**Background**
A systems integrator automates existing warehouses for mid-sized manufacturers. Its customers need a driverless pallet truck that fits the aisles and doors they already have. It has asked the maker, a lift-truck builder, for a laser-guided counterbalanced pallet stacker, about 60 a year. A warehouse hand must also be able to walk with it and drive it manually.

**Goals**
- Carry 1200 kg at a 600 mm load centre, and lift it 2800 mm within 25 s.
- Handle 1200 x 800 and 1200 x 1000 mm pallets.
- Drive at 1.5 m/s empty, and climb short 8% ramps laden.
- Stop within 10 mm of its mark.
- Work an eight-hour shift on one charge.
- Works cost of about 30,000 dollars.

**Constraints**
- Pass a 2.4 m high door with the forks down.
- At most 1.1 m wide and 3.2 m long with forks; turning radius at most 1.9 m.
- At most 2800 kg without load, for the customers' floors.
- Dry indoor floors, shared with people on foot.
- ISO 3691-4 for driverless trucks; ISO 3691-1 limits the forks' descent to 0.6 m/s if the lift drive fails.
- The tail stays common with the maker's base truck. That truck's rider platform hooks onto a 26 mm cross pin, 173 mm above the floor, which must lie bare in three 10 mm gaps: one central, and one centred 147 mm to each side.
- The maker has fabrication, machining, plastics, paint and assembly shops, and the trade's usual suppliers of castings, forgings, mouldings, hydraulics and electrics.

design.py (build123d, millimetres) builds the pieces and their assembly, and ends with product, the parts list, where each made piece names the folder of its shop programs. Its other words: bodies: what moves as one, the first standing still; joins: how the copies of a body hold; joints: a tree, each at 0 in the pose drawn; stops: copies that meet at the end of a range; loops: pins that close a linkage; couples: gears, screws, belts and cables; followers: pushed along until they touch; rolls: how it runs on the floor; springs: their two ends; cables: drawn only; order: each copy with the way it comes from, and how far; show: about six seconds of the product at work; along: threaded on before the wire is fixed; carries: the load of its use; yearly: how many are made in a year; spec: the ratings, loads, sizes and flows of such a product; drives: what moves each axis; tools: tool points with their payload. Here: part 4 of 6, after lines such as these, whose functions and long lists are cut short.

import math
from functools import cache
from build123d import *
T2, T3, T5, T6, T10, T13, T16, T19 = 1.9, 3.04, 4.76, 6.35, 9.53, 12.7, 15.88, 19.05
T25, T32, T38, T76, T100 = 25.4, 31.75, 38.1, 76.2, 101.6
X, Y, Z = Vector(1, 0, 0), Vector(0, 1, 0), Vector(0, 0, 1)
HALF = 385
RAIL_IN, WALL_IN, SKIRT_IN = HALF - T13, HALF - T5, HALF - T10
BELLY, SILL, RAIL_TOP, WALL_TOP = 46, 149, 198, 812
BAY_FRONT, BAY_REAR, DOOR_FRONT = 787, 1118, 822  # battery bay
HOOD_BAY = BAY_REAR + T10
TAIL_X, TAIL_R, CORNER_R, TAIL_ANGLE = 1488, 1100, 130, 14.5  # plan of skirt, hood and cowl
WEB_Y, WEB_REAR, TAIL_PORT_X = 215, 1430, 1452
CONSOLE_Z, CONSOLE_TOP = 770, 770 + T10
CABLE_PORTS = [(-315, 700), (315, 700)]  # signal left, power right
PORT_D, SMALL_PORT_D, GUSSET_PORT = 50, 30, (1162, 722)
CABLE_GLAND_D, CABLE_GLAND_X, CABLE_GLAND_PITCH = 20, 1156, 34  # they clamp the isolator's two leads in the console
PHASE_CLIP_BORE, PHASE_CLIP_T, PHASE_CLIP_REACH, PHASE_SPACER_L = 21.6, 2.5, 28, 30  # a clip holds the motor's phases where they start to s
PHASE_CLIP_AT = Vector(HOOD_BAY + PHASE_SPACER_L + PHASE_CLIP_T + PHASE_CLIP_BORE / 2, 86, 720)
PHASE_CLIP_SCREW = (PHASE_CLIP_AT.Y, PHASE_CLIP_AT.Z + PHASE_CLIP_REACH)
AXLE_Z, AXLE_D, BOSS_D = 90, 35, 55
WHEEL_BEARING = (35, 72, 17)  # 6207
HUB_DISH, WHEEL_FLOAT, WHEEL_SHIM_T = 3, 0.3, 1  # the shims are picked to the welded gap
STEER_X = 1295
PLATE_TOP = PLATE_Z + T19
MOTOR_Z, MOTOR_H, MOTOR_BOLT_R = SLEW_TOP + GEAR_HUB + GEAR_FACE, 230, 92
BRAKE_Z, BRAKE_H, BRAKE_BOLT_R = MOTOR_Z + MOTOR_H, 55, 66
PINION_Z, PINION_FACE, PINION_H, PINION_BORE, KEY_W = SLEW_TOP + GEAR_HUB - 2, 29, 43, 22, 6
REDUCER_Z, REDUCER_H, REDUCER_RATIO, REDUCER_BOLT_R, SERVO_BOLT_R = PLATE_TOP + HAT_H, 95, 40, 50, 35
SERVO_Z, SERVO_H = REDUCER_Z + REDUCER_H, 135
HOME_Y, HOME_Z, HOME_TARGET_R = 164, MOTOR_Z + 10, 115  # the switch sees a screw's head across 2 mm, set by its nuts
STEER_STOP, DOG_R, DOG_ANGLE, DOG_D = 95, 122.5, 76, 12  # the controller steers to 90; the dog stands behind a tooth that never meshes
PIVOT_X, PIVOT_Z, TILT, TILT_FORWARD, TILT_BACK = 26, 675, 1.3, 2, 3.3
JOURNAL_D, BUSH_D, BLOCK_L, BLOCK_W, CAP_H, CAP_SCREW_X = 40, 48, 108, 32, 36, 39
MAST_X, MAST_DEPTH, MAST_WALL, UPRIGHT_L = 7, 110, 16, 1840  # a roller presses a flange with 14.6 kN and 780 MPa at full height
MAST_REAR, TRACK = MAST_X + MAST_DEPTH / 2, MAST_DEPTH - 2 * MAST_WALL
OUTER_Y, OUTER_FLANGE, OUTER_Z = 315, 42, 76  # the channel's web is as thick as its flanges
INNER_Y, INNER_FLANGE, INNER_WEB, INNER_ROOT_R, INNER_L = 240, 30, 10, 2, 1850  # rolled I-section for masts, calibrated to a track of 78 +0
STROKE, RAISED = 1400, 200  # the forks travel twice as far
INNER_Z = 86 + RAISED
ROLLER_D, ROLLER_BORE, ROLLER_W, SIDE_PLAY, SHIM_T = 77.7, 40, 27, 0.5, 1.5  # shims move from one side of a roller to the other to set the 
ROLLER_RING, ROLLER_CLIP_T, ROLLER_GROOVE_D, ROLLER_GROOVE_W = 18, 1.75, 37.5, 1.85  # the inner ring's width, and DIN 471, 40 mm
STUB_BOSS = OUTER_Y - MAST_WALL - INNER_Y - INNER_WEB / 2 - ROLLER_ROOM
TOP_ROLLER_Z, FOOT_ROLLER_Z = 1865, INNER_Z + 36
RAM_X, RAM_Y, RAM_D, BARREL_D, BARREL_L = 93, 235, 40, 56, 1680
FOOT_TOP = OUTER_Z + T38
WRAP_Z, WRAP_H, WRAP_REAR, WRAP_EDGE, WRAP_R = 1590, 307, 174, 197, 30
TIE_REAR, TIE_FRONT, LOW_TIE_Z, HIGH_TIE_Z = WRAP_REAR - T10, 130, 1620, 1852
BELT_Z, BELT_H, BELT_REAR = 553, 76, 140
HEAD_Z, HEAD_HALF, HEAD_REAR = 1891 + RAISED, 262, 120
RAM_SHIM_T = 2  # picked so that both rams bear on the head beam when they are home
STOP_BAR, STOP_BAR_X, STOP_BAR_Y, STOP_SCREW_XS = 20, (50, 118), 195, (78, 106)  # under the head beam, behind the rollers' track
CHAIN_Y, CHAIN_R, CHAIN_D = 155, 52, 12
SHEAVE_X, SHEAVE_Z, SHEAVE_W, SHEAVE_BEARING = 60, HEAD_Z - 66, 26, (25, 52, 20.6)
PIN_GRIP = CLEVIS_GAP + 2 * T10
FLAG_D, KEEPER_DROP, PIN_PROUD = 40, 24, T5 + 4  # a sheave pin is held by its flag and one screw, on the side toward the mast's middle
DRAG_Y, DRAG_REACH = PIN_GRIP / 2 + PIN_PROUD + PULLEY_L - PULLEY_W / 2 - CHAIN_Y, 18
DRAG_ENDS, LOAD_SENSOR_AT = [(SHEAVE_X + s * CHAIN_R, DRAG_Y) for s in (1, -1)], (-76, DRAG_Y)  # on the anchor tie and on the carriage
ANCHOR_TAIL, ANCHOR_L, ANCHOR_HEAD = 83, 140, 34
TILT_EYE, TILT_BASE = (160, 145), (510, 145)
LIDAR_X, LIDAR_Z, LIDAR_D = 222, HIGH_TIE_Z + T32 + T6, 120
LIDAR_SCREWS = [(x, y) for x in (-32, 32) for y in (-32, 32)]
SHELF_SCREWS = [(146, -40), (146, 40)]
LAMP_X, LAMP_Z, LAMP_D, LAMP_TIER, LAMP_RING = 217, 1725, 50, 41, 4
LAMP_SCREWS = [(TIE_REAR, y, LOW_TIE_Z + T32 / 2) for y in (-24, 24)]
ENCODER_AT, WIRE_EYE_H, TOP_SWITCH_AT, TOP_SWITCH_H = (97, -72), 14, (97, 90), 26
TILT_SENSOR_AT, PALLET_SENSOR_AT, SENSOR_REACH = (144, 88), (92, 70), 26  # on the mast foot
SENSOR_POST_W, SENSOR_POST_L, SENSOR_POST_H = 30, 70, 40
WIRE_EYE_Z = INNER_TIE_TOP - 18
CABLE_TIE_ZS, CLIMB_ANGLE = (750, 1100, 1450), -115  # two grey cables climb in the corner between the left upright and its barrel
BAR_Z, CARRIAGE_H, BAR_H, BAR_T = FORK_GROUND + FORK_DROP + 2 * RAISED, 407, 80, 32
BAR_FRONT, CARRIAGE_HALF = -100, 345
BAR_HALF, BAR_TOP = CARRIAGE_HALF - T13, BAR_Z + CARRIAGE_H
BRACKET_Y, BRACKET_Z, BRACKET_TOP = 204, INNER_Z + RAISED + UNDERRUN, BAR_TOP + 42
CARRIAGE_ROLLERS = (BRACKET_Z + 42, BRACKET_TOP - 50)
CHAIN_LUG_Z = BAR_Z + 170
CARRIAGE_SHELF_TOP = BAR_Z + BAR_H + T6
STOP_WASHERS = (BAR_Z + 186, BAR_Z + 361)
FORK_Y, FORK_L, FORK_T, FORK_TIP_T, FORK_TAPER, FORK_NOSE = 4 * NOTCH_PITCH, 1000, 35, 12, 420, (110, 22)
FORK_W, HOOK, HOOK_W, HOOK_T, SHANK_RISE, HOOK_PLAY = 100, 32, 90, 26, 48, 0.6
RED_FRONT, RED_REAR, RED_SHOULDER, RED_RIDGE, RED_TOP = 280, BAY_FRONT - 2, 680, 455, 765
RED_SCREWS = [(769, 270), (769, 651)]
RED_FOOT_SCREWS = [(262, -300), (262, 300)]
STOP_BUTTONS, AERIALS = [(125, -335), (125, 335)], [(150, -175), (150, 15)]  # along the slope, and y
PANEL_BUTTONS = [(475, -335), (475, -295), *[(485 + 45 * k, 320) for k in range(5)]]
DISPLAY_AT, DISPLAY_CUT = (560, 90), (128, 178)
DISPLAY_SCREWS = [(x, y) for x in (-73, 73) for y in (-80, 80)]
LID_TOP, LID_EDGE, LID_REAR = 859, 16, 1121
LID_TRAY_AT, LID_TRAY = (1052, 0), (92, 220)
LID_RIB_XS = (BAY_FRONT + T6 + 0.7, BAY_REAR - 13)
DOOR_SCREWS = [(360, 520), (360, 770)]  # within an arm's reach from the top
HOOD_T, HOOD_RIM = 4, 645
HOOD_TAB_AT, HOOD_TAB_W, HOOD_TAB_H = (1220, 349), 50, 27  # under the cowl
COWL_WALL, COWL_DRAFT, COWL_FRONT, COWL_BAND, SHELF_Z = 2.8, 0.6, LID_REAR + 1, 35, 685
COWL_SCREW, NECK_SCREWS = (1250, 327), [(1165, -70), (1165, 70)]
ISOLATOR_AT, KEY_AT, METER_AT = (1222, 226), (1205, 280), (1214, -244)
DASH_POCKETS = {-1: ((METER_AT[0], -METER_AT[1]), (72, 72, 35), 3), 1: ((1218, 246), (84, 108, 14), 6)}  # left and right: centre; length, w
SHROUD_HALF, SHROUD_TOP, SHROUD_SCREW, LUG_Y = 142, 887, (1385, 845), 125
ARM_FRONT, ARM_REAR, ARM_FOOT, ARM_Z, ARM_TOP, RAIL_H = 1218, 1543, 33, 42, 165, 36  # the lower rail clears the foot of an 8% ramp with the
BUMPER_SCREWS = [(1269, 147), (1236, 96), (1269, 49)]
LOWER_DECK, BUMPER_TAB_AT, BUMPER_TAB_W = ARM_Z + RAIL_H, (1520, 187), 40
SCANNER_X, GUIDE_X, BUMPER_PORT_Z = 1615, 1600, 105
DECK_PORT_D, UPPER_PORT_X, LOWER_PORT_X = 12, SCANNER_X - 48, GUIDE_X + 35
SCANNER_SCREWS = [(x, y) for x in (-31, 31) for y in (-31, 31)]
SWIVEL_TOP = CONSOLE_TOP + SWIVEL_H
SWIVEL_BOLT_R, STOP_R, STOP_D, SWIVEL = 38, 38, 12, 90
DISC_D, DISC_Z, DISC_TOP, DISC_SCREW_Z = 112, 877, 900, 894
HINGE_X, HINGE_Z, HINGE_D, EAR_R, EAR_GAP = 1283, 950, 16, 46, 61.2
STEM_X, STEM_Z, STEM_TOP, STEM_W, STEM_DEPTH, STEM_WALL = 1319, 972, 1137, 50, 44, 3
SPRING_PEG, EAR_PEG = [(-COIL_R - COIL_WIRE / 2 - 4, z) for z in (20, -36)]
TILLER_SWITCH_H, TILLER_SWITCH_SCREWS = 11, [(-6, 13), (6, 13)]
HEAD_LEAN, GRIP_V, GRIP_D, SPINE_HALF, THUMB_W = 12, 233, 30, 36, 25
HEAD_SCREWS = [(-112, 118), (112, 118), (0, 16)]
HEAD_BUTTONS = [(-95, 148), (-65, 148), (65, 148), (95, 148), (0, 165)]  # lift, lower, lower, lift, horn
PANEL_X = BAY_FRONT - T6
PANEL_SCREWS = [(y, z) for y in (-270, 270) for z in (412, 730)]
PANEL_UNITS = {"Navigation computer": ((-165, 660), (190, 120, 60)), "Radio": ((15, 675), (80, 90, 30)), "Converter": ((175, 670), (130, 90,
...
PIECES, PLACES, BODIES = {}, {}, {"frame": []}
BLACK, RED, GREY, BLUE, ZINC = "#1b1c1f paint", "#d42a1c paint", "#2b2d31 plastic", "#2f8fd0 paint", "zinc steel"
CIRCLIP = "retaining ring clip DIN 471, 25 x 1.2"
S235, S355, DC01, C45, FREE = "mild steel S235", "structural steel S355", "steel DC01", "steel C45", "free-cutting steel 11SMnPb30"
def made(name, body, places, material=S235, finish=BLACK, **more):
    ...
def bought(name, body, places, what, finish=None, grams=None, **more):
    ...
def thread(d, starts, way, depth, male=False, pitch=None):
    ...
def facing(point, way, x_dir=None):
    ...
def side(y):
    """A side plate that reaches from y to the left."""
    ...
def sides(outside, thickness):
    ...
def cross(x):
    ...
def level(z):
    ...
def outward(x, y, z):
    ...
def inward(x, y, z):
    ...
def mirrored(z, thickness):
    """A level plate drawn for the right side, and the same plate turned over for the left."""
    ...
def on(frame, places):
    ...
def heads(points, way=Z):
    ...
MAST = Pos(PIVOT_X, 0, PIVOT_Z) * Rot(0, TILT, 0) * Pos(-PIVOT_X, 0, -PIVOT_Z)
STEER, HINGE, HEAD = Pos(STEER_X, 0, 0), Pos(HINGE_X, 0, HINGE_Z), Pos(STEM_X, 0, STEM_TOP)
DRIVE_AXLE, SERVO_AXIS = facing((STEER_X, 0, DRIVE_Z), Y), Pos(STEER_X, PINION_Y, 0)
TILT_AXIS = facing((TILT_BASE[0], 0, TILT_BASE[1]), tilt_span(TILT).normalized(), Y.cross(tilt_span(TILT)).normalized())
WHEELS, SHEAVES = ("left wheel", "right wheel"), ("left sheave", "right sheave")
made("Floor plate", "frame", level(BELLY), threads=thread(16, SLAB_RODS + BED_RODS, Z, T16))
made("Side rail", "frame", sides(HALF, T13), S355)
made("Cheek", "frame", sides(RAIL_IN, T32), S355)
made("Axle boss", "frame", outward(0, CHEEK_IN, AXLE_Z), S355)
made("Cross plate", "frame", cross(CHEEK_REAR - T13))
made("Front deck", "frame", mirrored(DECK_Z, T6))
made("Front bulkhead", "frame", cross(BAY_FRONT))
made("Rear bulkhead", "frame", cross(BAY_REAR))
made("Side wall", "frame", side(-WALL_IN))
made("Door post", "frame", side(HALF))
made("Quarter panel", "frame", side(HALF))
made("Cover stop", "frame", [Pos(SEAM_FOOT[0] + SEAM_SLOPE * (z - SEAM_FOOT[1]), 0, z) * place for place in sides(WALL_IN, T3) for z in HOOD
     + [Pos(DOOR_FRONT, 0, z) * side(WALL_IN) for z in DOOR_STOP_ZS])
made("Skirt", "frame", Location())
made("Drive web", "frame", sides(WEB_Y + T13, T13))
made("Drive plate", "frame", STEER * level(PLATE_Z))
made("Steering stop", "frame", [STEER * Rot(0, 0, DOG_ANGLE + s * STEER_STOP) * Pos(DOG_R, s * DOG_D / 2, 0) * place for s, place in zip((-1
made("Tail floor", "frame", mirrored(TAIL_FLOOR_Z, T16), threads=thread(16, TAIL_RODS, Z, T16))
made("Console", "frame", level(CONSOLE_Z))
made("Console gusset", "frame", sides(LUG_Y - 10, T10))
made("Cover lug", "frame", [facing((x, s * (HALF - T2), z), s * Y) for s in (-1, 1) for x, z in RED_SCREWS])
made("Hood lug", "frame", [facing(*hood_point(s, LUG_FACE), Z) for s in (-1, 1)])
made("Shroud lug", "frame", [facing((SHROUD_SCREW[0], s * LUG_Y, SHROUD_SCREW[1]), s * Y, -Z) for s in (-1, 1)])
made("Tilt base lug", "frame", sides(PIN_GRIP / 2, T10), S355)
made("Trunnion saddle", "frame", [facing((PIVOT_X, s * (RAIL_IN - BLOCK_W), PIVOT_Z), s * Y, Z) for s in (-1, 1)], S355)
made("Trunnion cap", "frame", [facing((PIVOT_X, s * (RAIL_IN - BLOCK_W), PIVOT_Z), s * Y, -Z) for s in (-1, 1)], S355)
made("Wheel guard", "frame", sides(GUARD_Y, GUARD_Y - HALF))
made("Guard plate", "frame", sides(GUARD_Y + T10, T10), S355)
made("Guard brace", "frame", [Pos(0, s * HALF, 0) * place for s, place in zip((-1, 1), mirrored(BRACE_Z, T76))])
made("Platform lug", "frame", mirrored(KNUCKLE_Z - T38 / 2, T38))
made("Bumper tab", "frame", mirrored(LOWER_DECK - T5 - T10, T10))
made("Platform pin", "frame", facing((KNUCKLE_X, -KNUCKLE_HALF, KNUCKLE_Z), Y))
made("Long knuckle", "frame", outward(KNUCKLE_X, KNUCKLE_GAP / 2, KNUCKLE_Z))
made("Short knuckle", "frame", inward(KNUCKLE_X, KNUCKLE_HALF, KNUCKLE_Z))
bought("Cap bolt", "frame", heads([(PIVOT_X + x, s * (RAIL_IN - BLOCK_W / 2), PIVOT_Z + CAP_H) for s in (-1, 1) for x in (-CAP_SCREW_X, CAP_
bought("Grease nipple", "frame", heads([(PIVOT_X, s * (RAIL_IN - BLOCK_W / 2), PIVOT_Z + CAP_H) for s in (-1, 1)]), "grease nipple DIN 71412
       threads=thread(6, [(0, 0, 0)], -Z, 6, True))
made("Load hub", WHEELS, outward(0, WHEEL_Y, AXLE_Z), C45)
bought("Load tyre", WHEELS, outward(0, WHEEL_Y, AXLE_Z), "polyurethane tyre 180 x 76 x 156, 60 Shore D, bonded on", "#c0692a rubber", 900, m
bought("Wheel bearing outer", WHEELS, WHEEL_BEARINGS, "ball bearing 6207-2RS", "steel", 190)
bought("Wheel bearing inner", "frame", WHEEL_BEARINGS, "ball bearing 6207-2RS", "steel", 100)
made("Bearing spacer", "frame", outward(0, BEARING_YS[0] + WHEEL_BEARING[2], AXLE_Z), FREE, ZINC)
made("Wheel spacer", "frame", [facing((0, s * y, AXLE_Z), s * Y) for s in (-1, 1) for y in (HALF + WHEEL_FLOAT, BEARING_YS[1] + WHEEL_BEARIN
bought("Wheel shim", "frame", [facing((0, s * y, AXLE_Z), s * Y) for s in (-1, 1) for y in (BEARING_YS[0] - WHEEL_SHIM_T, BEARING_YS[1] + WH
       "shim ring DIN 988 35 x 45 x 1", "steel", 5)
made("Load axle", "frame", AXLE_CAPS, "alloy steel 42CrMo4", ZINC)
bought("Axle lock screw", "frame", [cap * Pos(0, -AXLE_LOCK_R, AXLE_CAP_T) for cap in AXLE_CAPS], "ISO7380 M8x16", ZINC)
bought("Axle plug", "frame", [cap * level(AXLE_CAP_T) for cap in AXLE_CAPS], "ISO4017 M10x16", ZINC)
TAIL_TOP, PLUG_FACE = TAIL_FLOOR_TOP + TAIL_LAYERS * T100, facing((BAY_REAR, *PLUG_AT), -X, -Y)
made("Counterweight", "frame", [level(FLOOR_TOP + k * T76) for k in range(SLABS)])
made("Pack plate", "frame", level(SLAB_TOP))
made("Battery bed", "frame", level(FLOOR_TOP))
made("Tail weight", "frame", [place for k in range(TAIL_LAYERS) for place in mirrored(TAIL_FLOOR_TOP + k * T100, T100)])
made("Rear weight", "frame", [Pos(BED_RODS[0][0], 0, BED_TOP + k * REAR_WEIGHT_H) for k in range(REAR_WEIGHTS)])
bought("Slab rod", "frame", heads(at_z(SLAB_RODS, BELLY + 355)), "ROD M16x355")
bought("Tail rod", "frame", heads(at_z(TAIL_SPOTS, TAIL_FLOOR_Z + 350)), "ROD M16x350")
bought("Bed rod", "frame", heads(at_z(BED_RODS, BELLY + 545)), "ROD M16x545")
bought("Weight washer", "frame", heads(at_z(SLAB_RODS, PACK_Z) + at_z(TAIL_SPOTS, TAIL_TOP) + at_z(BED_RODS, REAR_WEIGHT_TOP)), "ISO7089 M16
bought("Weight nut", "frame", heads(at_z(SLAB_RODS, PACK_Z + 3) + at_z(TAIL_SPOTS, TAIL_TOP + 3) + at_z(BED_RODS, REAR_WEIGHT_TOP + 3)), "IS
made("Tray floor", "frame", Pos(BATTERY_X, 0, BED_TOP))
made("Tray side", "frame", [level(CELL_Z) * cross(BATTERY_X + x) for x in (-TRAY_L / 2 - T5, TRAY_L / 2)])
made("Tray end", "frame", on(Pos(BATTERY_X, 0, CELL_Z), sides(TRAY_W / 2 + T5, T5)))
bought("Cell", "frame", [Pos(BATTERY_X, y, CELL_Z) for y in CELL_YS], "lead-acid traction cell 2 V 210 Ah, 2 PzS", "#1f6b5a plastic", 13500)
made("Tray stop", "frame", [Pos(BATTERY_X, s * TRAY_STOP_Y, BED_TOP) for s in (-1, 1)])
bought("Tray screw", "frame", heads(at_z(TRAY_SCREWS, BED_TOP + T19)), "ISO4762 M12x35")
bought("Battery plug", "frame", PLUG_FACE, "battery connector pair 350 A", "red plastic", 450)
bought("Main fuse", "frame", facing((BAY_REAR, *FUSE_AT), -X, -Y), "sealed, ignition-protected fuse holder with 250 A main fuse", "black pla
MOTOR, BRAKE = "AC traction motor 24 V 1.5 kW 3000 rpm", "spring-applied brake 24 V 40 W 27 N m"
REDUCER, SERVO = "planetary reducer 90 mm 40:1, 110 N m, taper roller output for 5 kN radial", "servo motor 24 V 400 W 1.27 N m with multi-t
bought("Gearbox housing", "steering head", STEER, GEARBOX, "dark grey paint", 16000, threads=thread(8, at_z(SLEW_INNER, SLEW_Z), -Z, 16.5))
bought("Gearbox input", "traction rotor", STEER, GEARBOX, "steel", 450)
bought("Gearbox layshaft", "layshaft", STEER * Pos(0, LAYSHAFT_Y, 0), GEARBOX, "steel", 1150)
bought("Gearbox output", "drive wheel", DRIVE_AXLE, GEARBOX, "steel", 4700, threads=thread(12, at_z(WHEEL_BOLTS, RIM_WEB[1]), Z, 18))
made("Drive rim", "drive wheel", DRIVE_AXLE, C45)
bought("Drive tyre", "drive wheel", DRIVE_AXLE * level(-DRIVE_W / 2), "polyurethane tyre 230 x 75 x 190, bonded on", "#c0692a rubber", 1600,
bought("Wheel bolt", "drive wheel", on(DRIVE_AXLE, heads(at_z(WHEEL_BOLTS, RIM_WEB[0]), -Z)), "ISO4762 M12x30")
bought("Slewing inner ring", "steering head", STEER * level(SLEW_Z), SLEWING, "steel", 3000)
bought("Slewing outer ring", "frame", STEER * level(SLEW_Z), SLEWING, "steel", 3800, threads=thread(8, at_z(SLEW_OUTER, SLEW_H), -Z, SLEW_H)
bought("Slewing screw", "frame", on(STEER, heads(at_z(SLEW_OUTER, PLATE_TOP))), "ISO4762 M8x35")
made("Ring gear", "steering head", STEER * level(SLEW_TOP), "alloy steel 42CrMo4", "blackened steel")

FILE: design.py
bought("Steering dog", "steering head", STEER * Pos(*polar(DOG_R, DOG_ANGLE), PLATE_TOP + 2), "ISO2338 12x35")
bought("Home target screw", "steering head", Pos(STEER_X, HOME_TARGET_R, MOTOR_Z), "ISO4762 M16x20")
bought("Gear screw", "steering head", on(STEER, heads(at_z(SLEW_INNER, MOTOR_Z))), "ISO4762 M8x100")
bought("Traction stator", "steering head", STEER * level(MOTOR_Z), MOTOR, "aluminium", 12500, threads=thread(6, at_z(BRAKE_BOLTS, MOTOR_H), -Z, 14))
bought("Traction rotor", "traction rotor", STEER * level(MOTOR_Z), MOTOR, "steel", 7500)
bought("Motor screw", "steering head", on(STEER, heads(at_z(MOTOR_BOLTS, MOTOR_Z + 14))), "ISO4762 M8x30")
bought("Brake magnet", "steering head", STEER * level(BRAKE_Z), BRAKE, ZINC, 4600, threads=thread(4, at_z(SPEED_SENSOR_SCREWS, BRAKE_H), -Z, 10))
bought("Brake disc", "traction rotor", STEER * level(BRAKE_Z), BRAKE, "steel", 450)
bought("Brake screw", "steering head", on(STEER, heads(at_z(BRAKE_BOLTS, BRAKE_Z + BRAKE_H))), "ISO4762 M6x65")
bought("Speed encoder", "steering head", STEER * level(BRAKE_Z + BRAKE_H), "hollow shaft safety encoder 58 mm, PL d, 1024 lines, sin/cos and a separate square-wave output, 24 V", "black plastic", 180)
bought("Encoder hub", "traction rotor", PLACES["Speed encoder"], PIECES["Speed encoder"]["bought"], "steel", 40)
bought("Encoder screw", "steering head", on(STEER, heads(at_z(SPEED_SENSOR_SCREWS, BRAKE_Z + BRAKE_H + EAR_T))), "ISO4762 M4x10")
PINION_AT = SERVO_AXIS * level(PINION_Z) * Rot(0, 0, -90)
made("Steering bracket", "frame", SERVO_AXIS * level(PLATE_TOP))
bought("Bracket dowel", "frame", on(STEER, heads(at_z(HAT_DOWELS, PLATE_TOP - 12))), "ISO2338 10x20")
bought("Bracket screw", "frame", on(STEER, heads(at_z(HAT_SCREWS, PLATE_TOP + T6))), "ISO4762 M8x20")
bought("Reducer case", "frame", SERVO_AXIS * level(REDUCER_Z), REDUCER, "steel", 2600, threads=thread(4, at_z(SERVO_BOLTS, REDUCER_H), -Z, 12))
bought("Reducer output", "pinion", PINION_AT, REDUCER, "steel", 1200)
bought("Reducer input", "servo rotor", SERVO_AXIS * level(REDUCER_Z), REDUCER, "steel", 200)
bought("Reducer screw", "frame", on(SERVO_AXIS, heads(at_z(REDUCER_BOLTS, REDUCER_Z + 10))), "ISO4762 M6x16")
made("Pinion", "pinion", PINION_AT, C45, "blackened steel")
bought("Pinion key", "pinion", PINION_AT, "parallel key DIN 6885 B 6 x 6 x 36", "steel", 10)
bought("Pinion grub screw", "pinion", PINION_AT * facing((KEY_TOP + 8, 0, GRUB_Z), X), "ISO4026 M6x8")
bought("Servo stator", "frame", SERVO_AXIS * level(SERVO_Z), SERVO, "black paint", 1000)
bought("Servo rotor", "servo rotor", SERVO_AXIS * level(SERVO_Z), SERVO, "steel", 450)
bought("Servo screw", "frame", on(SERVO_AXIS, heads(at_z(SERVO_BOLTS, SERVO_Z + 8))), "ISO4762 M4x16")
made("Home bracket", "frame", Pos(STEER_X, HOME_Y, PLATE_TOP), finish=ZINC)
bought("Home screw", "frame", on(STEER, heads(at_z(HOME_SCREWS, PLATE_TOP + T3))), "ISO4762 M6x16")
bought("Home switch", "frame", facing((STEER_X, HOME_Y, HOME_Z), Y), "inductive switch M12, 4 mm range, 24 V PNP", "chrome", 30, threads=thread(12, [(0, 0, -35)], Z, 55, True, 1))
bought("Home nut", "frame", [facing((STEER_X, HOME_Y, HOME_Z), -Y), facing((STEER_X, HOME_Y + T3, HOME_Z), Y)], "ISO4035 M12x1")

# Outer mast
CYLINDER = "single-acting hydraulic cylinder, ram 40 x 1400, 160 bar, G3/8 port tapped 25 deep for its burst valve"
BURST_VALVE = "hose-burst valve (velocity fuse), screw-in cartridge G3/8, 350 bar, shuts at 10 L/min, 1.5 mm orifice"
TILT_CYLINDER = "double-acting hydraulic cylinder 63 x 32 x 50, 160 bar"
LIDAR, LAMP = "navigation lidar 360 degrees, 24 V 36 W", "stack light 50 mm, three tiers, 24 V 3 W"
TOP_STUBS = inward(MAST_X, OUTER_Y - MAST_WALL, TOP_ROLLER_Z)
FOOT_STUBS = outward(MAST_X, INNER_Y + INNER_WEB / 2, FOOT_ROLLER_Z)
CARRIAGE_STUBS = [place for z in CARRIAGE_ROLLERS for place in outward(MAST_X, BRACKET_Y, z)]
RAMS = [Pos(RAM_X, -RAM_Y, FOOT_TOP) * Rot(0, 0, 180), Pos(RAM_X, RAM_Y, FOOT_TOP)]
made("Outer upright", "mast", MAST * Pos(MAST_X, -OUTER_Y, OUTER_Z), S355)
made("Right outer upright", "mast", MAST * Pos(MAST_X, OUTER_Y, OUTER_Z) * Rot(0, 0, 180), S355)
made("Mast foot", "mast", MAST * level(OUTER_Z), S355)
made("Tilt lug", "mast", on(MAST, sides(PIN_GRIP / 2, T10)), S355)
made("Sensor post", "mast", MAST * Pos(*PALLET_SENSOR_AT, FOOT_TOP))
made("Mast belt", "mast", MAST * level(BELT_Z))
made("Left head wrap", "mast", MAST * level(WRAP_Z))
made("Right head wrap", "mast", MAST * level(WRAP_Z))
made("Anchor tie", "mast", MAST * level(LOW_TIE_Z), S355)
made("Lidar tie", "mast", MAST * level(HIGH_TIE_Z))
made("Trunnion", "mast", on(MAST, outward(PIVOT_X, OUTER_Y, PIVOT_Z)), S355, "steel")
bought("Trunnion shim", "mast", [at * level(TRUNNION_BOSS) for at in PLACES["Trunnion"]], "shim rings DIN 988 40 x 50, pack of 2", "steel", 11)
made("Trunnion bush", "frame", [facing((PIVOT_X, s * (RAIL_IN - BLOCK_W - BUSH_FLANGE), PIVOT_Z), s * Y, -s * X) for s in (-1, 1)], "phosphor bronze", "bronze")
made("Mast stub", ("mast", "inner mast"), on(MAST, TOP_STUBS + FOOT_STUBS), S355)
SHIMS = [MAST * place * level(boss) for stubs, boss in ((TOP_STUBS + FOOT_STUBS, STUB_BOSS), (CARRIAGE_STUBS, CARRIAGE_BOSS)) for place in stubs]
bought("Roller shim", ("mast", "inner mast", "carriage", "carriage"), SHIMS, "shim rings DIN 988 40 x 50, pack of 1.5", "steel", 8)
bought("Outer shim", ("mast", "inner mast", "carriage", "carriage"), [shim * level(SHIM_T + ROLLER_RING) for shim in SHIMS], PIECES["Roller shim"]["bought"], "steel", 8)
bought("Roller circlip", ("mast", "inner mast", "carriage", "carriage"), [shim * level(2 * SHIM_T + ROLLER_RING + 0.05) for shim in SHIMS], "retaining ring clip DIN 471, 40 x 1.75",
       "blackened steel", 6, flexible=True, material="spring steel")
# A roller's inner ring is pressed on its stub and its outer ring turns on the track; both are one piece here
bought("Mast roller", ("mast", "inner mast"), [shim * level(SHIM_T) for shim in SHIMS[:4]], "mast guide roller bearing 40 x 77.7 x 27", "steel", 650)
bought("Lift barrel", "mast", on(MAST, RAMS), CYLINDER, BLACK, 12000,
       threads=thread(12, [(0, 0, 0)], Z, 24) + thread(G38_D, [(0, -PORT_FACE, PORT_Z)], Y, PORT_THREAD_L, pitch=G38_PITCH))
# If a lift hose fails, a valve in each barrel's foot keeps the forks' descent under the 0.6 m/s of ISO 3691-1
bought("Burst valve", "mast", [at * facing((0, -BURST_FACE, PORT_Z), -Y) for at in PLACES["Lift barrel"]], BURST_VALVE, "steel", 18,
       threads=thread(G38_D, [(0, 0, 0)], -Z, BURST_BODY_L, True, G38_PITCH))
bought("Lift ram", "inner mast", [MAST * place * level(BARREL_BASE + RAISED) for place in RAMS], CYLINDER, "chrome", 17000, threads=thread(12, [(0, 0, RAM_L)], -Z, 26))
bought("Barrel foot screw", "mast", on(MAST, heads(at_z(RAM_SEATS, OUTER_Z), -Z)), "ISO4762 M12x60")
bought("Barrel sleeve", "mast", on(MAST, heads(at_z(BARREL_LUGS, LOW_TIE_Z + T32))), "steel spacer sleeve 10.5 x 16 x 20", ZINC, 18)
bought("Barrel lug screw", "mast", [at * level(BARREL_SLEEVE_L) for at in PLACES["Barrel sleeve"]], "ISO4762 M10x40")
bought("Tilt barrel", "tilt barrel", TILT_AXIS, TILT_CYLINDER, BLACK, 4500)
bought("Tilt rod", "tilt rod", TILT_AXIS, TILT_CYLINDER, "chrome", 2200)
made("Lidar shelf", "mast", MAST * level(HIGH_TIE_Z + T32))
bought("Shelf screw", "mast", on(MAST, heads(at_z(SHELF_SCREWS, LIDAR_Z))), "ISO4762 M8x20", "blackened steel")
LIDAR_AT = MAST * Pos(LIDAR_X, 0, LIDAR_Z)
bought("Lidar base", "mast", LIDAR_AT, LIDAR, "black plastic", 600, threads=thread(6, LIDAR_SCREWS, Z, 13))
bought("Lidar body", "mast", LIDAR_AT, LIDAR, BLUE, 1400)
bought("Lidar case screw", "mast", [LIDAR_AT * seat.location for seat in LIDAR_CASE_SCREWS], LIDAR, "chrome", 1)
bought("Lidar head", "mast", LIDAR_AT, LIDAR, "black plastic", 400)
bought("Lidar screw", "mast", on(LIDAR_AT, heads(at_z(LIDAR_SCREWS, -T6), -Z)), "ISO4762 M6x16", "blackened steel")
bought("Lamp base", "mast", MAST * Pos(LAMP_X, 0, LAMP_Z), LAMP, "black plastic", 160)
for tier, colour in enumerate(("Green", "Amber", "Red")):
    bought(f"{colour} lamp", "mast", MAST * Pos(LAMP_X, 0, LAMP_Z + tier * LAMP_TIER), LAMP, ("#1e9e5a", "#e08a14", "#c81e28")[tier] + " plastic", 45)
bought("Lamp ring", "mast", [MAST * Pos(LAMP_X, 0, LAMP_Z + tier * LAMP_TIER) for tier in range(4)], LAMP, "black plastic", 5)
bought("Lamp screw", "mast", on(MAST, heads([Vector(p) + 4 * X for p in LAMP_SCREWS], X)), "ISO4762 M5x12", "blackened steel")
bought("Height encoder", "mast", MAST * Pos(*ENCODER_AT, FOOT_TOP), "draw-wire encoder 2 m, CANopen, 24 V", "aluminium", 450)
bought("Height encoder screw", "mast", on(MAST, heads(at_z(pair(ENCODER_AT, 38), FOOT_TOP + EAR_T))), "ISO4762 M6x16")
bought("Tilt sensor", "mast", MAST * Pos(*TILT_SENSOR_AT, FOOT_TOP), "inclinometer, 15 degrees each way to 0.05, CANopen, 24 V", "aluminium", 70)

bought("Pallet sensor", "mast", MAST * Pos(*PALLET_SENSOR_AT, FOOT_TOP + SENSOR_POST_H), "time-of-flight area sensor, 3 m, CANopen, 24 V 5 W", "black plastic", 160)
bought("Mast sensor screw", "mast", on(MAST, heads(MAST_SENSOR_SCREWS)), "ISO4762 M5x12")
bought("Top switch", "mast", MAST * Pos(*TOP_SWITCH_AT, LOW_TIE_Z + T32), "inductive switch, block type, 8 mm range, 24 V PNP", "black plastic", 60)
bought("Top switch screw", "mast", on(MAST, heads(at_z(pair(TOP_SWITCH_AT, 18), LOW_TIE_Z + T32 + EAR_T))), "ISO4762 M4x10")

bought("Cable tie", "mast", [MAST * Pos(RAM_X, -RAM_Y, z) * Rot(0, 0, CLIMB_ANGLE) for z in CABLE_TIE_ZS], "cable tie clip 5 x 300", "black plastic", 2, flexible=True, material="PA6")

# Inner mast, sheaves and clevis pins
SHEAVE_AXES = on(MAST, outward(SHEAVE_X, CHAIN_Y, SHEAVE_Z))
SHEAVE_PINS = [MAST * facing((SHEAVE_X, s * (CHAIN_Y - PIN_GRIP / 2), SHEAVE_Z), s * Y, -Z) for s in (-1, 1)]
TILT_PINS = [MAST * facing((TILT_EYE[0], -PIN_GRIP / 2, TILT_EYE[1]), Y), facing((TILT_BASE[0], -PIN_GRIP / 2, TILT_BASE[1]), Y)]
bought("Inner upright", "inner mast", [MAST * Pos(MAST_X, s * INNER_Y, INNER_Z) for s in (-1, 1)],
       "hot-rolled I-section for lift masts 110 x 60, track calibrated to 78 +0.8, from the section mill sawn to 1850 and drilled", BLACK, 39200, material=S355)
made("Inner tie", "inner mast", MAST * cross(MAST_REAR - T6), S355)
made("Inner foot", "inner mast", MAST * level(INNER_Z - T13), S355)
made("Head beam", "inner mast", MAST * level(HEAD_Z), S355)
made("Sheave hanger", "inner mast", [MAST * Pos(0, s * CHAIN_Y, 0) * place for s in (-1, 1) for place in sides(PIN_GRIP / 2, T10)], S355)
made("Carriage stop", "inner mast", [MAST * Pos(0, s * STOP_BAR_Y, HEAD_Z) for s in (-1, 1)], S355)
bought("Carriage stop screw", "inner mast", on(MAST, heads(at_z(STOP_SCREWS, HEAD_Z - STOP_BAR), -Z)), "ISO4762 M10x35", "blackened steel")
bought("Ram shim", "inner mast", on(MAST, heads(at_z(RAM_SEATS, HEAD_Z - RAM_SHIM_T))), "shim washers 13 x 37, pack of 2", "steel", 15)
bought("Wire eye", "inner mast", MAST * facing((MAST_REAR, ENCODER_AT[1], WIRE_EYE_Z), X), "draw-wire end fitting M4", ZINC, 6, threads=thread(4, [(0, 0, 0)], -Z, 6, True))
bought("Ram bolt", "inner mast", on(MAST, heads(at_z(RAM_SEATS, HEAD_Z + T38))), "ISO4017 M12x60", ZINC)
made("Sheave", SHEAVES, [axis * level(-SHEAVE_W / 2) for axis in SHEAVE_AXES], "alloy steel 42CrMo4", "blackened steel")
bought("Sheave bearing outer", SHEAVES, [axis * level(-SHEAVE_BEARING[2] / 2) for axis in SHEAVE_AXES], "double row ball bearing 3205-2RS", "steel", 120)
bought("Sheave bearing inner", "inner mast", PLACES["Sheave bearing outer"], "double row ball bearing 3205-2RS", "steel", 60)
made("Sheave spacer", "inner mast", [axis * facing((0, 0, s * SHEAVE_BEARING[2] / 2), s * Z) for axis in SHEAVE_AXES for s in (-1, 1)], FREE, ZINC)
made("Sheave pin", "inner mast", SHEAVE_PINS, S355, ZINC)
made("Pin flag", "inner mast", [pin * level(-T5) for pin in SHEAVE_PINS], finish=ZINC)
bought("Keeper screw", "inner mast", [pin * facing((KEEPER_DROP, 0, -T5), -Z) for pin in SHEAVE_PINS], "ISO4762 M8x14", ZINC)
made("Cable pulley", "cable pulley", SHEAVE_PINS[0] * facing((0, 0, -PIN_PROUD), -Z), "acetal (POM)", "black plastic")
bought("Pulley screw", "inner mast", PLACES["Cable pulley"], "shoulder screw ISO 7379, 16 x 45, M12", "blackened steel", 120, threads=thread(12, [(0, 0, 0)], -Z, 18, True))
made("Clevis pin", ("mast", "frame"), TILT_PINS, "alloy steel 42CrMo4", "blackened steel")
bought("Pin circlip", ("mast", "frame"), [pin * level(PIN_GROOVE + 0.05) for pin in TILT_PINS], CIRCLIP, "blackened steel", 2, flexible=True, material="spring steel")
ANCHOR_SEATS = [(p, LOW_TIE_Z, T32) for p in REAR_ANCHORS] + [(p, CHAIN_LUG_Z, T25) for p in FRONT_ANCHORS]
bought("Chain anchor", ("mast", "carriage"), [MAST * Pos(*p, z - ANCHOR_TAIL) for p, z, _ in ANCHOR_SEATS], "leaf chain anchor bolt M16 x 140 for BL534", "blackened steel", 300,
       threads=thread(16, [(0, 0, 0)], Z, ANCHOR_L, True))
bought("Anchor top nut", ("mast", "carriage"), [MAST * Pos(*p, z + t) for p, z, t in ANCHOR_SEATS], "ISO4032 M16")
bought("Anchor nut", ("mast", "carriage"), [MAST * facing((*p, z), -Z) for p, z, _ in ANCHOR_SEATS], "ISO4032 M16")
bought("Anchor lock nut", ("mast", "carriage"), [place * level(NUTS["ISO4032 M16"][2]) for place in PLACES["Anchor nut"]], "ISO4032 M16")

# Carriage
made("Fork bar", "carriage", on(MAST, [facing((BAR_FRONT, 0, BAR_TOP), Z, -Y), facing((BAR_FRONT, 0, BAR_Z), -Z, Y)]), S355)
made("Carriage side", "carriage", on(MAST, sides(CARRIAGE_HALF, T13)))
made("Roller bracket", "carriage", on(MAST, sides(BRACKET_Y, T19)), S355)
made("Chain lug", "carriage", [MAST * Pos(SHEAVE_X - CHAIN_R, s * CHAIN_Y, 0) * place for s, place in zip((-1, 1), mirrored(CHAIN_LUG_Z, T25))], S355)
made("Carriage shelf", "carriage", MAST * level(CARRIAGE_SHELF_TOP - T6))
bought("Cable chain end", ("mast", "carriage"), [MAST * Pos(*p, z) for p, z in zip(DRAG_ENDS, (LOW_TIE_Z + T32, CARRIAGE_SHELF_TOP))],
       "end bracket with strain relief for a cable chain 15 x 22", "black plastic", 10)
bought("Load sensor", "carriage", MAST * Pos(*LOAD_SENSOR_AT, CARRIAGE_SHELF_TOP), "photoelectric switch with background suppression, 150 mm, 24 V PNP", "black plastic", 25)
bought("Cable chain screw", ("mast", "carriage", "carriage"), [screw for at in PLACES["Cable chain end"] + PLACES["Load sensor"] for screw in on(at, heads(at_z(pair((0, 0), DRAG_REACH), EAR_T)))],
       "ISO4762 M4x8")
made("Carriage stub", "carriage", on(MAST, CARRIAGE_STUBS), S355)
bought("Carriage roller", "carriage", [shim * level(SHIM_T) for shim in SHIMS[4:]], PIECES["Mast roller"]["bought"], "steel", 650)
FORK_ARM = "forged fork arm 100 x 35 x 1000 with hooks and sprung latch pin, ISO 2328 class 2A, proof-tested to ISO 2330"
bought("Fork", "carriage", [MAST * Pos(BAR_FRONT, 0, BAR_Z) * side(y + FORK_W / 2) for y in (-FORK_Y, FORK_Y)], FORK_ARM, BLACK, 38000, material="alloy steel 42CrMo4")
bought("Fork latch", "carriage", on(MAST, heads([(BAR_FRONT + LATCH_X, y, BAR_Z + HOOK_TOP) for y in (-FORK_Y, FORK_Y)])), FORK_ARM, "blackened steel", 100)
made("Stop washer", "carriage", [MAST * place for z in STOP_WASHERS for place in outward(WASHER_X, CARRIAGE_HALF, z)], FREE, ZINC)
bought("Stop washer bolt", "carriage", [place * level(5) for place in PLACES["Stop washer"]], "ISO4017 M10x16", ZINC)

# Tiller
SWIVEL_BEARINGS = [STEER * level(z) for z in (CONSOLE_TOP, SWIVEL_TOP - SEAT_W)]
GRIP = HEAD * GRIP_PLANE.location
made("Swivel housing", "frame", STEER * level(CONSOLE_TOP), "aluminium 6061-T6", "aluminium")
bought("Swivel screw", "frame", on(STEER, heads(at_z(circle_of(SWIVEL_BOLT_R, 4, 45), CONSOLE_Z), -Z)), "ISO4762 M8x25")
bought("Swivel bearing outer", "frame", SWIVEL_BEARINGS, "BEARING 6005")
bought("Swivel bearing inner", "tiller foot", SWIVEL_BEARINGS, "BEARING 6005")
bought("Swivel stop", "frame", on(STEER, heads(at_z(STOP_PINS, SWIVEL_TOP - 15))), "ISO2338 12x24")
made("Tiller foot", "tiller foot", STEER, S355)
made("Left hinge cover", "tiller foot", STEER, "PA12", GREY)
made("Right hinge cover", "tiller foot", STEER, "PA12", GREY)
bought("Collar screw", "tiller foot", outward(STEER_X, COLLAR_SEAT, DISC_SCREW_Z), "ISO7380 M4x10", ZINC)
bought("Swivel dog", "tiller foot", Pos(STEER_X - STOP_R, 0, DISC_TOP - 32), "ISO2338 12x32")
bought("Swivel circlip", "tiller foot", STEER * level(CONSOLE_TOP - CLIP_T - 0.05), CIRCLIP, "blackened steel", 2, flexible=True, material="spring steel")
bought("Tiller sensor", "frame", STEER * facing((0, 0, CONSOLE_Z), -Z), "hollow shaft angle sensor, two channels, 5 V", "black plastic", 60)
bought("Sensor hub", "tiller foot", PLACES["Tiller sensor"], PIECES["Tiller sensor"]["bought"], "aluminium", 20,
       threads=thread(3, [(SENSOR_HUB_D / 2, 0, SENSOR_GRUB_Z)], -X, SENSOR_HUB_D / 2 - SHAFT_R))
bought("Sensor grub screw", "tiller foot", facing((STEER_X + SHAFT_R + 5, 0, CONSOLE_Z - SENSOR_GRUB_Z), X), "ISO4026 M3x5")
bought("Tiller sensor screw", "frame", on(STEER, heads(at_z(SENSOR_SCREWS, CONSOLE_Z - EAR_T), -Z)), "ISO4762 M4x10")
made("Tiller ear", "tiller foot", on(HINGE, sides(EAR_OUT, T10)))
made("Tiller visor", "tiller foot", HINGE * side(EAR_GAP / 2))
made("Tiller pin", "tiller foot", HINGE * facing((0, -EAR_OUT, 0), Y), "alloy steel 42CrMo4", "blackened steel")
bought("Tiller circlip", "tiller foot", PLACES["Tiller pin"][0] * level(HINGE_GROOVE + 0.05), "retaining ring clip DIN 471, 16 x 1", "blackened steel", 1, flexible=True, material="spring steel")
bought("Tiller switch", "tiller foot", Pos(HINGE_X, 0, DISC_TOP),
       "sealed roller plunger switch 24 V 1 A, two positive-opening break contacts to IEC 60947-5-1 and a signal contact, trips at 2 of 5 mm stroke", "black plastic", 10)
bought("Tiller plunger", "tiller plunger", PLACES["Tiller switch"], PIECES["Tiller switch"]["bought"], "steel", 3)
bought("Tiller switch screw", "tiller foot", on(PLACES["Tiller switch"][0], heads(at_z(TILLER_SWITCH_SCREWS, TILLER_SWITCH_H))), "ISO4762 M3x16")
bought("Ear peg", "tiller foot", HINGE * facing((EAR_PEG[0], -40, EAR_PEG[1]), Y), "ISO2338 8x80")
made("Tiller stem", "tiller", Pos(STEM_X, 0, STEM_Z))
made("Stem lug", "tiller", on(HINGE, sides(STEM_W / 2 + T5, T5)))
bought("Stem bush", "tiller", outward(HINGE_X, STEM_W / 2, HINGE_Z), "PTFE-lined plain bush 16 x 18 x 5", "bronze", 2)
bought("Stem peg", "tiller", HINGE * facing((SPRING_PEG[0], -30, SPRING_PEG[1]), Y), "ISO2338 8x60")
made("Spring arbor", "tiller foot", HINGE * facing((0, 0.5 - STEM_W / 2, 0), Y), "acetal (POM)", "black plastic")
made("Tiller spring", "tiller foot", HINGE * facing((0, COIL_HALF, 0), -Y, -X), "spring steel", "blackened steel")
made("Head front", "tiller", HEAD, "PA12", GREY)
made("Head back", "tiller", HEAD, "PA12", GREY)
bought("Head screw", "tiller", on(GRIP, heads(at_z(HEAD_SCREWS, HEAD_SCREW_SEAT))), "TAPPING 4.2x16", "blackened steel")
bought("Stem screw", "tiller", outward(STEM_X + STEM_SCREW_X, STEM_W / 2, STEM_SCREW_Z), "TAPPING 4.8x16", "blackened steel")
bought("Throttle", "tiller", GRIP * facing((0, GRIP_V, 0), X, Z), "throttle sensor with centring spring and CAN node, 24 V", "black plastic", 70)
made("Thumb control", "tiller", [GRIP * facing((s * (SPINE_HALF + 0.5), GRIP_V, 0), s * X, -s * Z) for s in (-1, 1)], "PA12", "#a4a7ab plastic")
bought("Belly switch", "tiller", GRIP * facing((0, GRIP_V, 0), Y), "plunger switch 12 mm, 24 V 1 A, trips at 1.5 of 4 mm stroke", "black plastic", 8)
bought("Belly plunger", "belly plunger", PLACES["Belly switch"], PIECES["Belly switch"]["bought"], "black plastic", 1)
made("Belly button", "belly button", HEAD, "PA12", "#d42a1c plastic")
bought("Belly pin", "tiller", on(HEAD, outward(BELLY_PIVOT[0], SPINE_HALF - BELLY_PIN_L, BELLY_PIVOT[1])), "coiled spring pin ISO 8750, 4 x 24", "blackened steel", 1.5)
made("Belly spring", "tiller", on(HEAD, heads(BELLY_SPRINGS)), "spring steel", "blackened steel")
bought("Head button", "tiller", on(GRIP, heads([(u, v, button_face(u)) for u, v in HEAD_BUTTONS], -Z)), "push button 16 mm, 24 V 1 A", "#a4a7ab plastic", 8,
       threads=thread(BUTTON_D, [(0, 0, 0)], -Z, 18, True, 1))
bought("Button nut", "tiller", [at * facing((0, 0, -BUTTON_WALL), -Z) for at in PLACES["Head button"]], "slotted ring nut M16 x 1", "chrome", 3, threads=thread(BUTTON_D, [(0, 0, 0)], Z, 5, pitch=1))

# Electrics and hydraulics
PACK = "hydraulic power pack 24 V 3 kW, 10 L/min, 6 L tank, with 150 bar relief, check, holding, lowering and tilt valves, a 5 V pressure sensor and a two-channel 25 bar pressure switch"
PACK_AT, BOARD = Pos(PACK_X, 0, PACK_Z), facing((PANEL_X - STANDOFF_H, *BOARD_AT), -X, -Y)
CONTACTOR = ("line contactor 24 V, 250 A continuous, breaks 1500 A, with mirror contact", "black plastic", 450)
UNIT_NAMES = {"Navigation computer": ("fanless computer 24 V 30 W", "aluminium", 1500), "Radio": ("Wi-Fi client bridge 24 V 5 W", "light grey plastic", 250),
              "Converter": ("isolated DC converter 24 V to 24 V 200 W", "aluminium", 600),
              "Safety relay": ("configurable safety relay 24 V, PL e, with a two-axis monitor of speed, direction and position: 24 inputs for break contacts, 8k2 edges, scanner, "
                               "mode key, reset and override, six safe outputs, four signal outputs", "yellow plastic", 650),
              "Pump controller": ("DC pump controller 24 V 250 A", "black plastic", 1300), "Traction inverter": ("AC traction inverter 24 V 250 A", "black plastic", 1700),
              "Main contactor": CONTACTOR, "Second contactor": CONTACTOR, "Control fuse": ("covered 250 A busbar with a 15 A control fuse on its tap", "black plastic", 120),
              "Steering driver": ("servo driver 24 V 50 A", "blue plastic", 550), "Junction box": ("harness junction box, sixteen keyed M12 sockets", "light grey plastic", 450),
              "Voice alarm": ("voice alarm loudspeaker with its own amplifier, 24 V 10 W", "black plastic", 350), "Steering fuse": ("fuse holder with 50 A fuse", "black plastic", 50)}
made("Electronics panel", "frame", cross(PANEL_X), "aluminium 5052-H32", "aluminium")

bought("Panel screw", "frame", heads([(PANEL_X, *p) for p in PANEL_SCREWS], -X), "ISO4762 M6x14")
for unit, (centre, _) in PANEL_UNITS.items():
    bought(unit, "frame", facing((PANEL_X, *centre), -X, -Y), *UNIT_NAMES[unit])
for unit, (centre, _) in HOOD_UNITS.items():
    bought(unit, "frame", facing((HOOD_BAY, *centre), X, Y), *UNIT_NAMES[unit])
bought("Panel unit screw", "frame", heads([(PANEL_X - EAR_T, *p) for unit in PANEL_UNITS.values() for p in ears(*unit)], -X), "ISO4762 M4x8")
bought("Hood unit screw", "frame", heads([(HOOD_BAY + EAR_T, *p) for unit in HOOD_UNITS.values() for p in ears(*unit)], X), "ISO4762 M5x12")
bought("Plug screw", "frame", on(PLUG_FACE, heads(at_z(ears((0, 0), PLUG_SIZE), EAR_T))), "ISO4762 M5x12")
bought("Fuse screw", "frame", on(PLACES["Main fuse"][0], heads(at_z(ears((0, 0), FUSE_SIZE), EAR_T))), "ISO4762 M5x12")
bought("Cover plug", "frame", facing((BAY_FRONT, *COVER_PLUG_AT), -X, -Y), "keyed modular connector with locking lever: 24 poles, Ethernet and two coaxial contacts", "light grey plastic", 220)
bought("Cover plug screw", "frame", on(PLACES["Cover plug"][0], heads(at_z(ears((0, 0), COVER_PLUG_SIZE), EAR_T))), "ISO4762 M4x8")
made("Controller board", "frame", BOARD, "FR4", "green")
bought("Standoff", "frame", on(BOARD, heads(at_z(BOARD_HOLES, -STANDOFF_H))), "hexagon standoff M3 x 10, male and female", "brass", 2,
       threads=thread(3, [(0, 0, 0)], -Z, 5, True) + thread(3, [(0, 0, STANDOFF_H)], -Z, 7))
bought("Board screw", "frame", on(BOARD, heads(at_z(BOARD_HOLES, BOARD_T))), "ISO4762 M3x6")
GROMMETS = {  # hole, plate and places
    "Front grommet": (PORT_D, T6, [facing((BAY_FRONT, *p), X) for p in CABLE_PORTS]),
    "Grommet": (PORT_D, T10, [facing((HOOD_BAY, *p), -X) for p in CABLE_PORTS] + inward(GUSSET_PORT[0], LUG_Y - 10, GUSSET_PORT[1])),
    "Small grommet": (SMALL_PORT_D, T10, [*heads(at_z(CONSOLE_PORTS, CONSOLE_TOP), -Z), facing((TAIL_X, 0, BUMPER_PORT_Z), -X)]),
    "Tail grommet": (SMALL_PORT_D, T19, heads([(TAIL_PORT_X, 0, PLATE_TOP)], -Z)),
    "Alarm grommet": (DECK_PORT_D, T19, heads([(ALARM_PORT_X, ALARM_Y, PLATE_TOP)], -Z)),
    "Deck grommet": (DECK_PORT_D, T5, heads([(UPPER_PORT_X, 0, ARM_TOP), (LOWER_PORT_X, 0, LOWER_DECK)], -Z))}
for name, (hole, plate, places) in GROMMETS.items():
    bought(name, "frame", places, f"double-lipped grommet for a {hole} mm hole in {plate:.1f} mm plate", "black rubber", math.ceil(hole * (plate + 10) / 120), material="rubber EPDM")
bought("Cable gland", "frame", heads(at_z(CABLE_GLANDS, CONSOLE_Z), -Z), "cable gland M20 x 1.5 with long thread, clamps 6 to 12 mm", "black plastic", 12,
       threads=thread(CABLE_GLAND_D, [(0, 0, 0)], -Z, GLAND_THREAD_L, True, 1.5))
bought("Gland nut", "frame", heads(at_z(CABLE_GLANDS, CONSOLE_TOP)), "gland lock nut M20 x 1.5", "black plastic", 2, threads=thread(CABLE_GLAND_D, [(0, 0, 0)], Z, GLAND_NUT_H, pitch=1.5))
bought("Phase clip", "frame", Pos(PHASE_CLIP_AT), "rubber-lined cable clamp DIN 3016, 22 x 15", ZINC, 16)
bought("Clip spacer", "frame", facing((HOOD_BAY, *PHASE_CLIP_SCREW), X), "steel spacer sleeve 6.4 x 12 x 30", ZINC, 19)
bought("Clip screw", "frame", PLACES["Clip spacer"][0] * level(PHASE_SPACER_L + PHASE_CLIP_T), "ISO4762 M6x40")
bought("Power pack", "frame", PACK_AT, PACK, "dark grey paint", 28500)
bought("Pack screw", "frame", on(PACK_AT, heads(at_z(PACK_SCREWS, 8))), "ISO4762 M8x16")
bought("Isolator", "frame", Pos(*ISOLATOR_AT, CONSOLE_TOP), "emergency battery isolator 250 A", "black plastic", 450, threads=thread(8, [(0, 0, KNOB_Z)], Z, 10, True))
bought("Isolator screw", "frame", heads(at_z(ISOLATOR_SCREWS, CONSOLE_TOP + EAR_T)), "ISO4762 M5x12")
bought("Isolator knob", "frame", Pos(*ISOLATOR_AT, CONSOLE_TOP + KNOB_Z), "mushroom knob 50 mm M8", "#c81e28 plastic", 25, threads=thread(8, [(0, 0, 0)], Z, 12))

# Covers and what they carry
BARREL_22 = thread(22, [(0, 0, 0)], -Z, 18, True, 1)
ON_SLOPE = lambda points: on(RED_SLOPE_PLANE.location, heads(points))
made("Red side", "frame", sides(HALF, T2), DC01, RED)
made("Red top", "frame", Location(), DC01, RED)
bought("Red side screw", "frame", [place for x, z in RED_SCREWS for place in outward(x, HALF, z)], "ISO4762 M8x16", ZINC)
bought("Red foot screw", "frame", heads(at_z(RED_FOOT_SCREWS, RAIL_TOP + T2)), "ISO4762 M6x10", ZINC)
bought("Stop button", "frame", ON_SLOPE(STOP_BUTTONS), "emergency stop button 22 mm, two break contacts", "#c81e28 plastic", 60, threads=BARREL_22)
bought("Aerial", "frame", ON_SLOPE(AERIALS), "Wi-Fi aerial with 22 mm panel mount", "black plastic", 40, threads=BARREL_22)
bought("Panel button", "frame", heads(at_z(PANEL_BUTTONS, RED_TOP)), "metal push button 22 mm, 24 V", "chrome", 35, threads=BARREL_22)
bought("Key switch", "frame", facing(on_dash(KEY_AT, DASH_POCKETS[1][2]), DASH.z_dir), "key switch 22 mm, manual and automatic, three contacts", "chrome", 60, threads=BARREL_22)
bought("Panel nut", "frame", [place * facing((0, 0, -wall), -Z) for name, wall in (("Stop button", T2), ("Aerial", T2), ("Panel button", T2), ("Key switch", COWL_WALL)) for place in PLACES[name]],
       "panel nut M22 x 1", "chrome", 6, threads=thread(22, [(0, 0, 0)], Z, 5, pitch=1))
bought("Display", "frame", Pos(*DISPLAY_AT, RED_TOP), "touch panel 7 inch, 24 V 7 W", "black plastic", 600, threads=thread(4, DISPLAY_SCREWS, Z, 6))
bought("Display screw", "frame", on(PLACES["Display"][0], heads(at_z(DISPLAY_SCREWS, -T2), -Z)), "ISO4762 M4x6")
made("Door", "frame", Location())
bought("Door screw", "frame", heads([(BAY_REAR - T3, *p) for p in DOOR_SCREWS], -X), "ISO4762 M6x12")
made("Lid", "frame", Location(), DC01)
made("Lid rib", "frame", [cross(x) for x in LID_RIB_XS])
made("Lid tray", "frame", Pos(*LID_TRAY_AT, LID_TOP), "PA12", GREY)
made("Hood", "frame", Location(), "ABS", RED)
made("Screw cup", "frame", [facing(*hood_point(s, LUG_FACE)) for s in (-1, 1)], "aluminium 6061-T6", "#5a120c paint")
bought("Hood screw", "frame", [place * level(2.5) for place in PLACES["Screw cup"]], "ISO7380 M8x16", ZINC)
made("Hood tab", "frame", [facing((HOOD_TAB_AT[0], s * HOOD_TAB_AT[1], CONSOLE_TOP), Z, s * X) for s in (-1, 1)], "ABS", "black plastic")
bought("Tab sleeve", "frame", PLACES["Hood tab"], "collared compression limiter sleeve 6.4 x 8 x 4", ZINC, 1, material=DC01)
bought("Tab screw", "frame", [at * level(HOOD_T + SLEEVE_COLLAR) for at in PLACES["Hood tab"]], "ISO4762 M6x14")
made("Left cowl", "frame", Location(), "ABS", GREY)
made("Right cowl", "frame", Location(), "ABS", GREY)
made("Cowl neck", "frame", Location(), "PA12", GREY)
made("Shroud", "frame", Location(), "PA12", GREY)
bought("Cowl sleeve", "frame", heads(at_z(both_y([COWL_SCREW]), CONSOLE_TOP)), "collared compression limiter sleeve 6.4 x 8 x 3", ZINC, 1, material=DC01)
bought("Cowl screw", "frame", heads(at_z(both_y([COWL_SCREW]), CONSOLE_TOP + COWL_FLOOR + SLEEVE_COLLAR)), "ISO4762 M6x12")
bought("Neck screw", "frame", heads(at_z(NECK_SCREWS, CONSOLE_Z), -Z), "TAPPING 4.8x22")
bought("Shroud sleeve", "frame", outward(SHROUD_SCREW[0], LUG_Y, SHROUD_SCREW[1]), "collared compression limiter sleeve 8.4 x 11 x 12", ZINC, 5, material=DC01)
bought("Shroud screw", "frame", outward(SHROUD_SCREW[0], SHROUD_SEAT + SLEEVE_COLLAR, SHROUD_SCREW[1]), "ISO4762 M8x25", ZINC)
bought("Battery meter", "frame", facing(on_dash(METER_AT, DASH_POCKETS[-1][2]), DASH.z_dir), "battery meter 52 mm, 24 V", "black plastic", 90, threads=thread(METER_D, [(0, 0, 0)], -Z, 20, True, 2))
bought("Meter nut", "frame", PLACES["Battery meter"][0] * facing((0, 0, -COWL_WALL), -Z), "gauge ring nut M52 x 2", "black plastic", 10, threads=thread(METER_D, [(0, 0, 0)], Z, 8, pitch=2))

# Bumper
SCANNER, SCANNER_AT = "safety laser scanner 270 degrees, switched warning and stop fields, 24 V 4 W", Pos(SCANNER_X, 0, ARM_TOP)
made("Bumper arm", "frame", sides(HALF + T10, T10))
made("Upper bumper deck", "frame", level(ARM_TOP - T5))
made("Lower bumper deck", "frame", level(LOWER_DECK - T5))
made("Bumper bow", "frame", [level(z) for z in BUMPER_LEVELS])
bought("Safety edge", "frame", [level(z) for z in BUMPER_LEVELS], "pressure-sensitive safety edge 36 x 42, 8k2", "#303236 rubber", 750, material="rubber EPDM")
bought("Bumper screw", "frame", [place for x, z in BUMPER_SCREWS for place in outward(x, HALF + T10, z)], "ISO4762 M10x20", ZINC)
bought("Bumper tab screw", "frame", heads(at_z(both_y([BUMPER_TAB_AT]), LOWER_DECK)), "ISO7380 M8x16", ZINC)
bought("Scanner body", "frame", SCANNER_AT, SCANNER, BLUE, 170)
bought("Scanner hood", "frame", SCANNER_AT, SCANNER, "black plastic", 80)
bought("Scanner screw", "frame", on(SCANNER_AT, heads(at_z(SCANNER_SCREWS, EAR_T))), "ISO4762 M4x8", ZINC)
bought("Guide sensor", "frame", Pos(GUIDE_X, 0, LOWER_DECK), "magnetic guide sensor, 16 points, reads from up to 60 mm, CANopen, 24 V", "black plastic", 160, threads=thread(4, pair((0, 0), GUIDE_REACH), Z, 6))
bought("Guide plug", "frame", PLACES["Guide sensor"], PIECES["Guide sensor"]["bought"], "#3f9a5f plastic", 8)
bought("Guide screw", "frame", heads(at_z(GUIDE_SCREWS, LOWER_DECK - T5), -Z), "ISO4762 M4x10")


if __name__ == "__main__":
    assembly = Compound(children=[
        *[at * make_floor_plate() for at in PLACES["Floor plate"]],  # Floor plate
        *[at * make_side_rail() for at in PLACES["Side rail"]],  # Side rail
        *[at * make_cheek() for at in PLACES["Cheek"]],  # Cheek
        *[at * make_axle_boss() for at in PLACES["Axle boss"]],  # Axle boss
        *[at * make_cross_plate() for at in PLACES["Cross plate"]],  # Cross plate
        *[at * make_front_deck() for at in PLACES["Front deck"]],  # Front deck
        *[at * make_front_bulkhead() for at in PLACES["Front bulkhead"]],  # Front bulkhead
        *[at * make_rear_bulkhead() for at in PLACES["Rear bulkhead"]],  # Rear bulkhead
        *[at * make_side_wall() for at in PLACES["Side wall"]],  # Side wall
        *[at * make_door_post() for at in PLACES["Door post"]],  # Door post
        *[at * make_quarter_panel() for at in PLACES["Quarter panel"]],  # Quarter panel
        *[at * make_cover_stop() for at in PLACES["Cover stop"]],  # Cover stop
        *[at * make_skirt() for at in PLACES["Skirt"]],  # Skirt
        *[at * make_drive_web() for at in PLACES["Drive web"]],  # Drive web
        *[at * make_drive_plate() for at in PLACES["Drive plate"]],  # Drive plate
        *[at * make_steering_stop() for at in PLACES["Steering stop"]],  # Steering stop
        *[at * make_tail_floor() for at in PLACES["Tail floor"]],  # Tail floor
        *[at * make_console() for at in PLACES["Console"]],  # Console
        *[at * make_console_gusset() for at in PLACES["Console gusset"]],  # Console gusset
        *[at * make_cover_lug() for at in PLACES["Cover lug"]],  # Cover lug
        *[at * make_hood_lug() for at in PLACES["Hood lug"]],  # Hood lug
        *[at * make_shroud_lug() for at in PLACES["Shroud lug"]],  # Shroud lug
        *[at * make_tilt_base_lug() for at in PLACES["Tilt base lug"]],  # Tilt base lug
        *[at * make_trunnion_saddle() for at in PLACES["Trunnion saddle"]],  # Trunnion saddle
        *[at * make_trunnion_cap() for at in PLACES["Trunnion cap"]],  # Trunnion cap
        *[at * make_wheel_guard() for at in PLACES["Wheel guard"]],  # Wheel guard
        *[at * make_guard_plate() for at in PLACES["Guard plate"]],  # Guard plate
        *[at * make_guard_brace() for at in PLACES["Guard brace"]],  # Guard brace
        *[at * make_platform_lug() for at in PLACES["Platform lug"]],  # Platform lug
        *[at * make_bumper_tab() for at in PLACES["Bumper tab"]],  # Bumper tab
        *[at * make_platform_pin() for at in PLACES["Platform pin"]],  # Platform pin
        *[at * make_long_knuckle() for at in PLACES["Long knuckle"]],  # Long knuckle
        *[at * make_short_knuckle() for at in PLACES["Short knuckle"]],  # Short knuckle
        *[at * standard(PIECES["Cap bolt"]["bought"]) for at in PLACES["Cap bolt"]],  # Cap bolt
        *[at * make_grease_nipple() for at in PLACES["Grease nipple"]],  # Grease nipple
        *[at * make_load_hub() for at in PLACES["Load hub"]],  # Load hub
        *[at * make_load_tyre() for at in PLACES["Load tyre"]],  # Load tyre
        *[at * race(WHEEL_BEARING, True) for at in PLACES["Wheel bearing outer"]],  # Wheel bearing outer
        *[at * race(WHEEL_BEARING, False) for at in PLACES["Wheel bearing inner"]],  # Wheel bearing inner
        *[at * make_bearing_spacer() for at in PLACES["Bearing spacer"]],  # Bearing spacer
        *[at * make_wheel_spacer() for at in PLACES["Wheel spacer"]],  # Wheel spacer
        *[at * shim_ring(AXLE_D, WHEEL_SHIM_T) for at in PLACES["Wheel shim"]],  # Wheel shim
        *[at * make_load_axle() for at in PLACES["Load axle"]],  # Load axle
        *[at * standard(PIECES["Axle lock screw"]["bought"]) for at in PLACES["Axle lock screw"]],  # Axle lock screw
        *[at * standard(PIECES["Axle plug"]["bought"]) for at in PLACES["Axle plug"]],  # Axle plug
        *[at * make_counterweight() for at in PLACES["Counterweight"]],  # Counterweight
        *[at * make_pack_plate() for at in PLACES["Pack plate"]],  # Pack plate
        *[at * make_battery_bed() for at in PLACES["Battery bed"]],  # Battery bed
        *[at * make_tail_weight() for at in PLACES["Tail weight"]],  # Tail weight
        *[at * make_rear_weight() for at in PLACES["Rear weight"]],  # Rear weight
        *[at * standard(PIECES["Slab rod"]["bought"]) for at in PLACES["Slab rod"]],  # Slab rod
        *[at * standard(PIECES["Tail rod"]["bought"]) for at in PLACES["Tail rod"]],  # Tail rod
        *[at * standard(PIECES["Bed rod"]["bought"]) for at in PLACES["Bed rod"]],  # Bed rod
        *[at * standard(PIECES["Weight washer"]["bought"]) for at in PLACES["Weight washer"]],  # Weight washer
        *[at * standard(PIECES["Weight nut"]["bought"]) for at in PLACES["Weight nut"]],  # Weight nut
        *[at * make_tray_floor() for at in PLACES["Tray floor"]],  # Tray floor
        *[at * make_tray_side() for at in PLACES["Tray side"]],  # Tray side
        *[at * make_tray_end() for at in PLACES["Tray end"]],  # Tray end
        *[at * make_cell() for at in PLACES["Cell"]],  # Cell
        *[at * make_tray_stop() for at in PLACES["Tray stop"]],  # Tray stop
        *[at * standard(PIECES["Tray screw"]["bought"]) for at in PLACES["Tray screw"]],  # Tray screw
        *[at * electric_unit(PLUG_SIZE, 5) for at in PLACES["Battery plug"]],  # Battery plug
        *[at * electric_unit(FUSE_SIZE, 5) for at in PLACES["Main fuse"]],  # Main fuse
        *[at * make_gearbox_housing() for at in PLACES["Gearbox housing"]],  # Gearbox housing
        *[at * make_gearbox_input() for at in PLACES["Gearbox input"]],  # Gearbox input
        *[at * make_gearbox_layshaft() for at in PLACES["Gearbox layshaft"]],  # Gearbox layshaft
        *[at * make_gearbox_output() for at in PLACES["Gearbox output"]],  # Gearbox output
        *[at * make_drive_rim() for at in PLACES["Drive rim"]],  # Drive rim
        *[at * make_drive_tyre() for at in PLACES["Drive tyre"]],  # Drive tyre
        *[at * standard(PIECES["Wheel bolt"]["bought"]) for at in PLACES["Wheel bolt"]],  # Wheel bolt
        *[at * make_slewing_inner_ring() for at in PLACES["Slewing inner ring"]],  # Slewing inner ring
        *[at * make_slewing_outer_ring() for at in PLACES["Slewing outer ring"]],  # Slewing outer ring
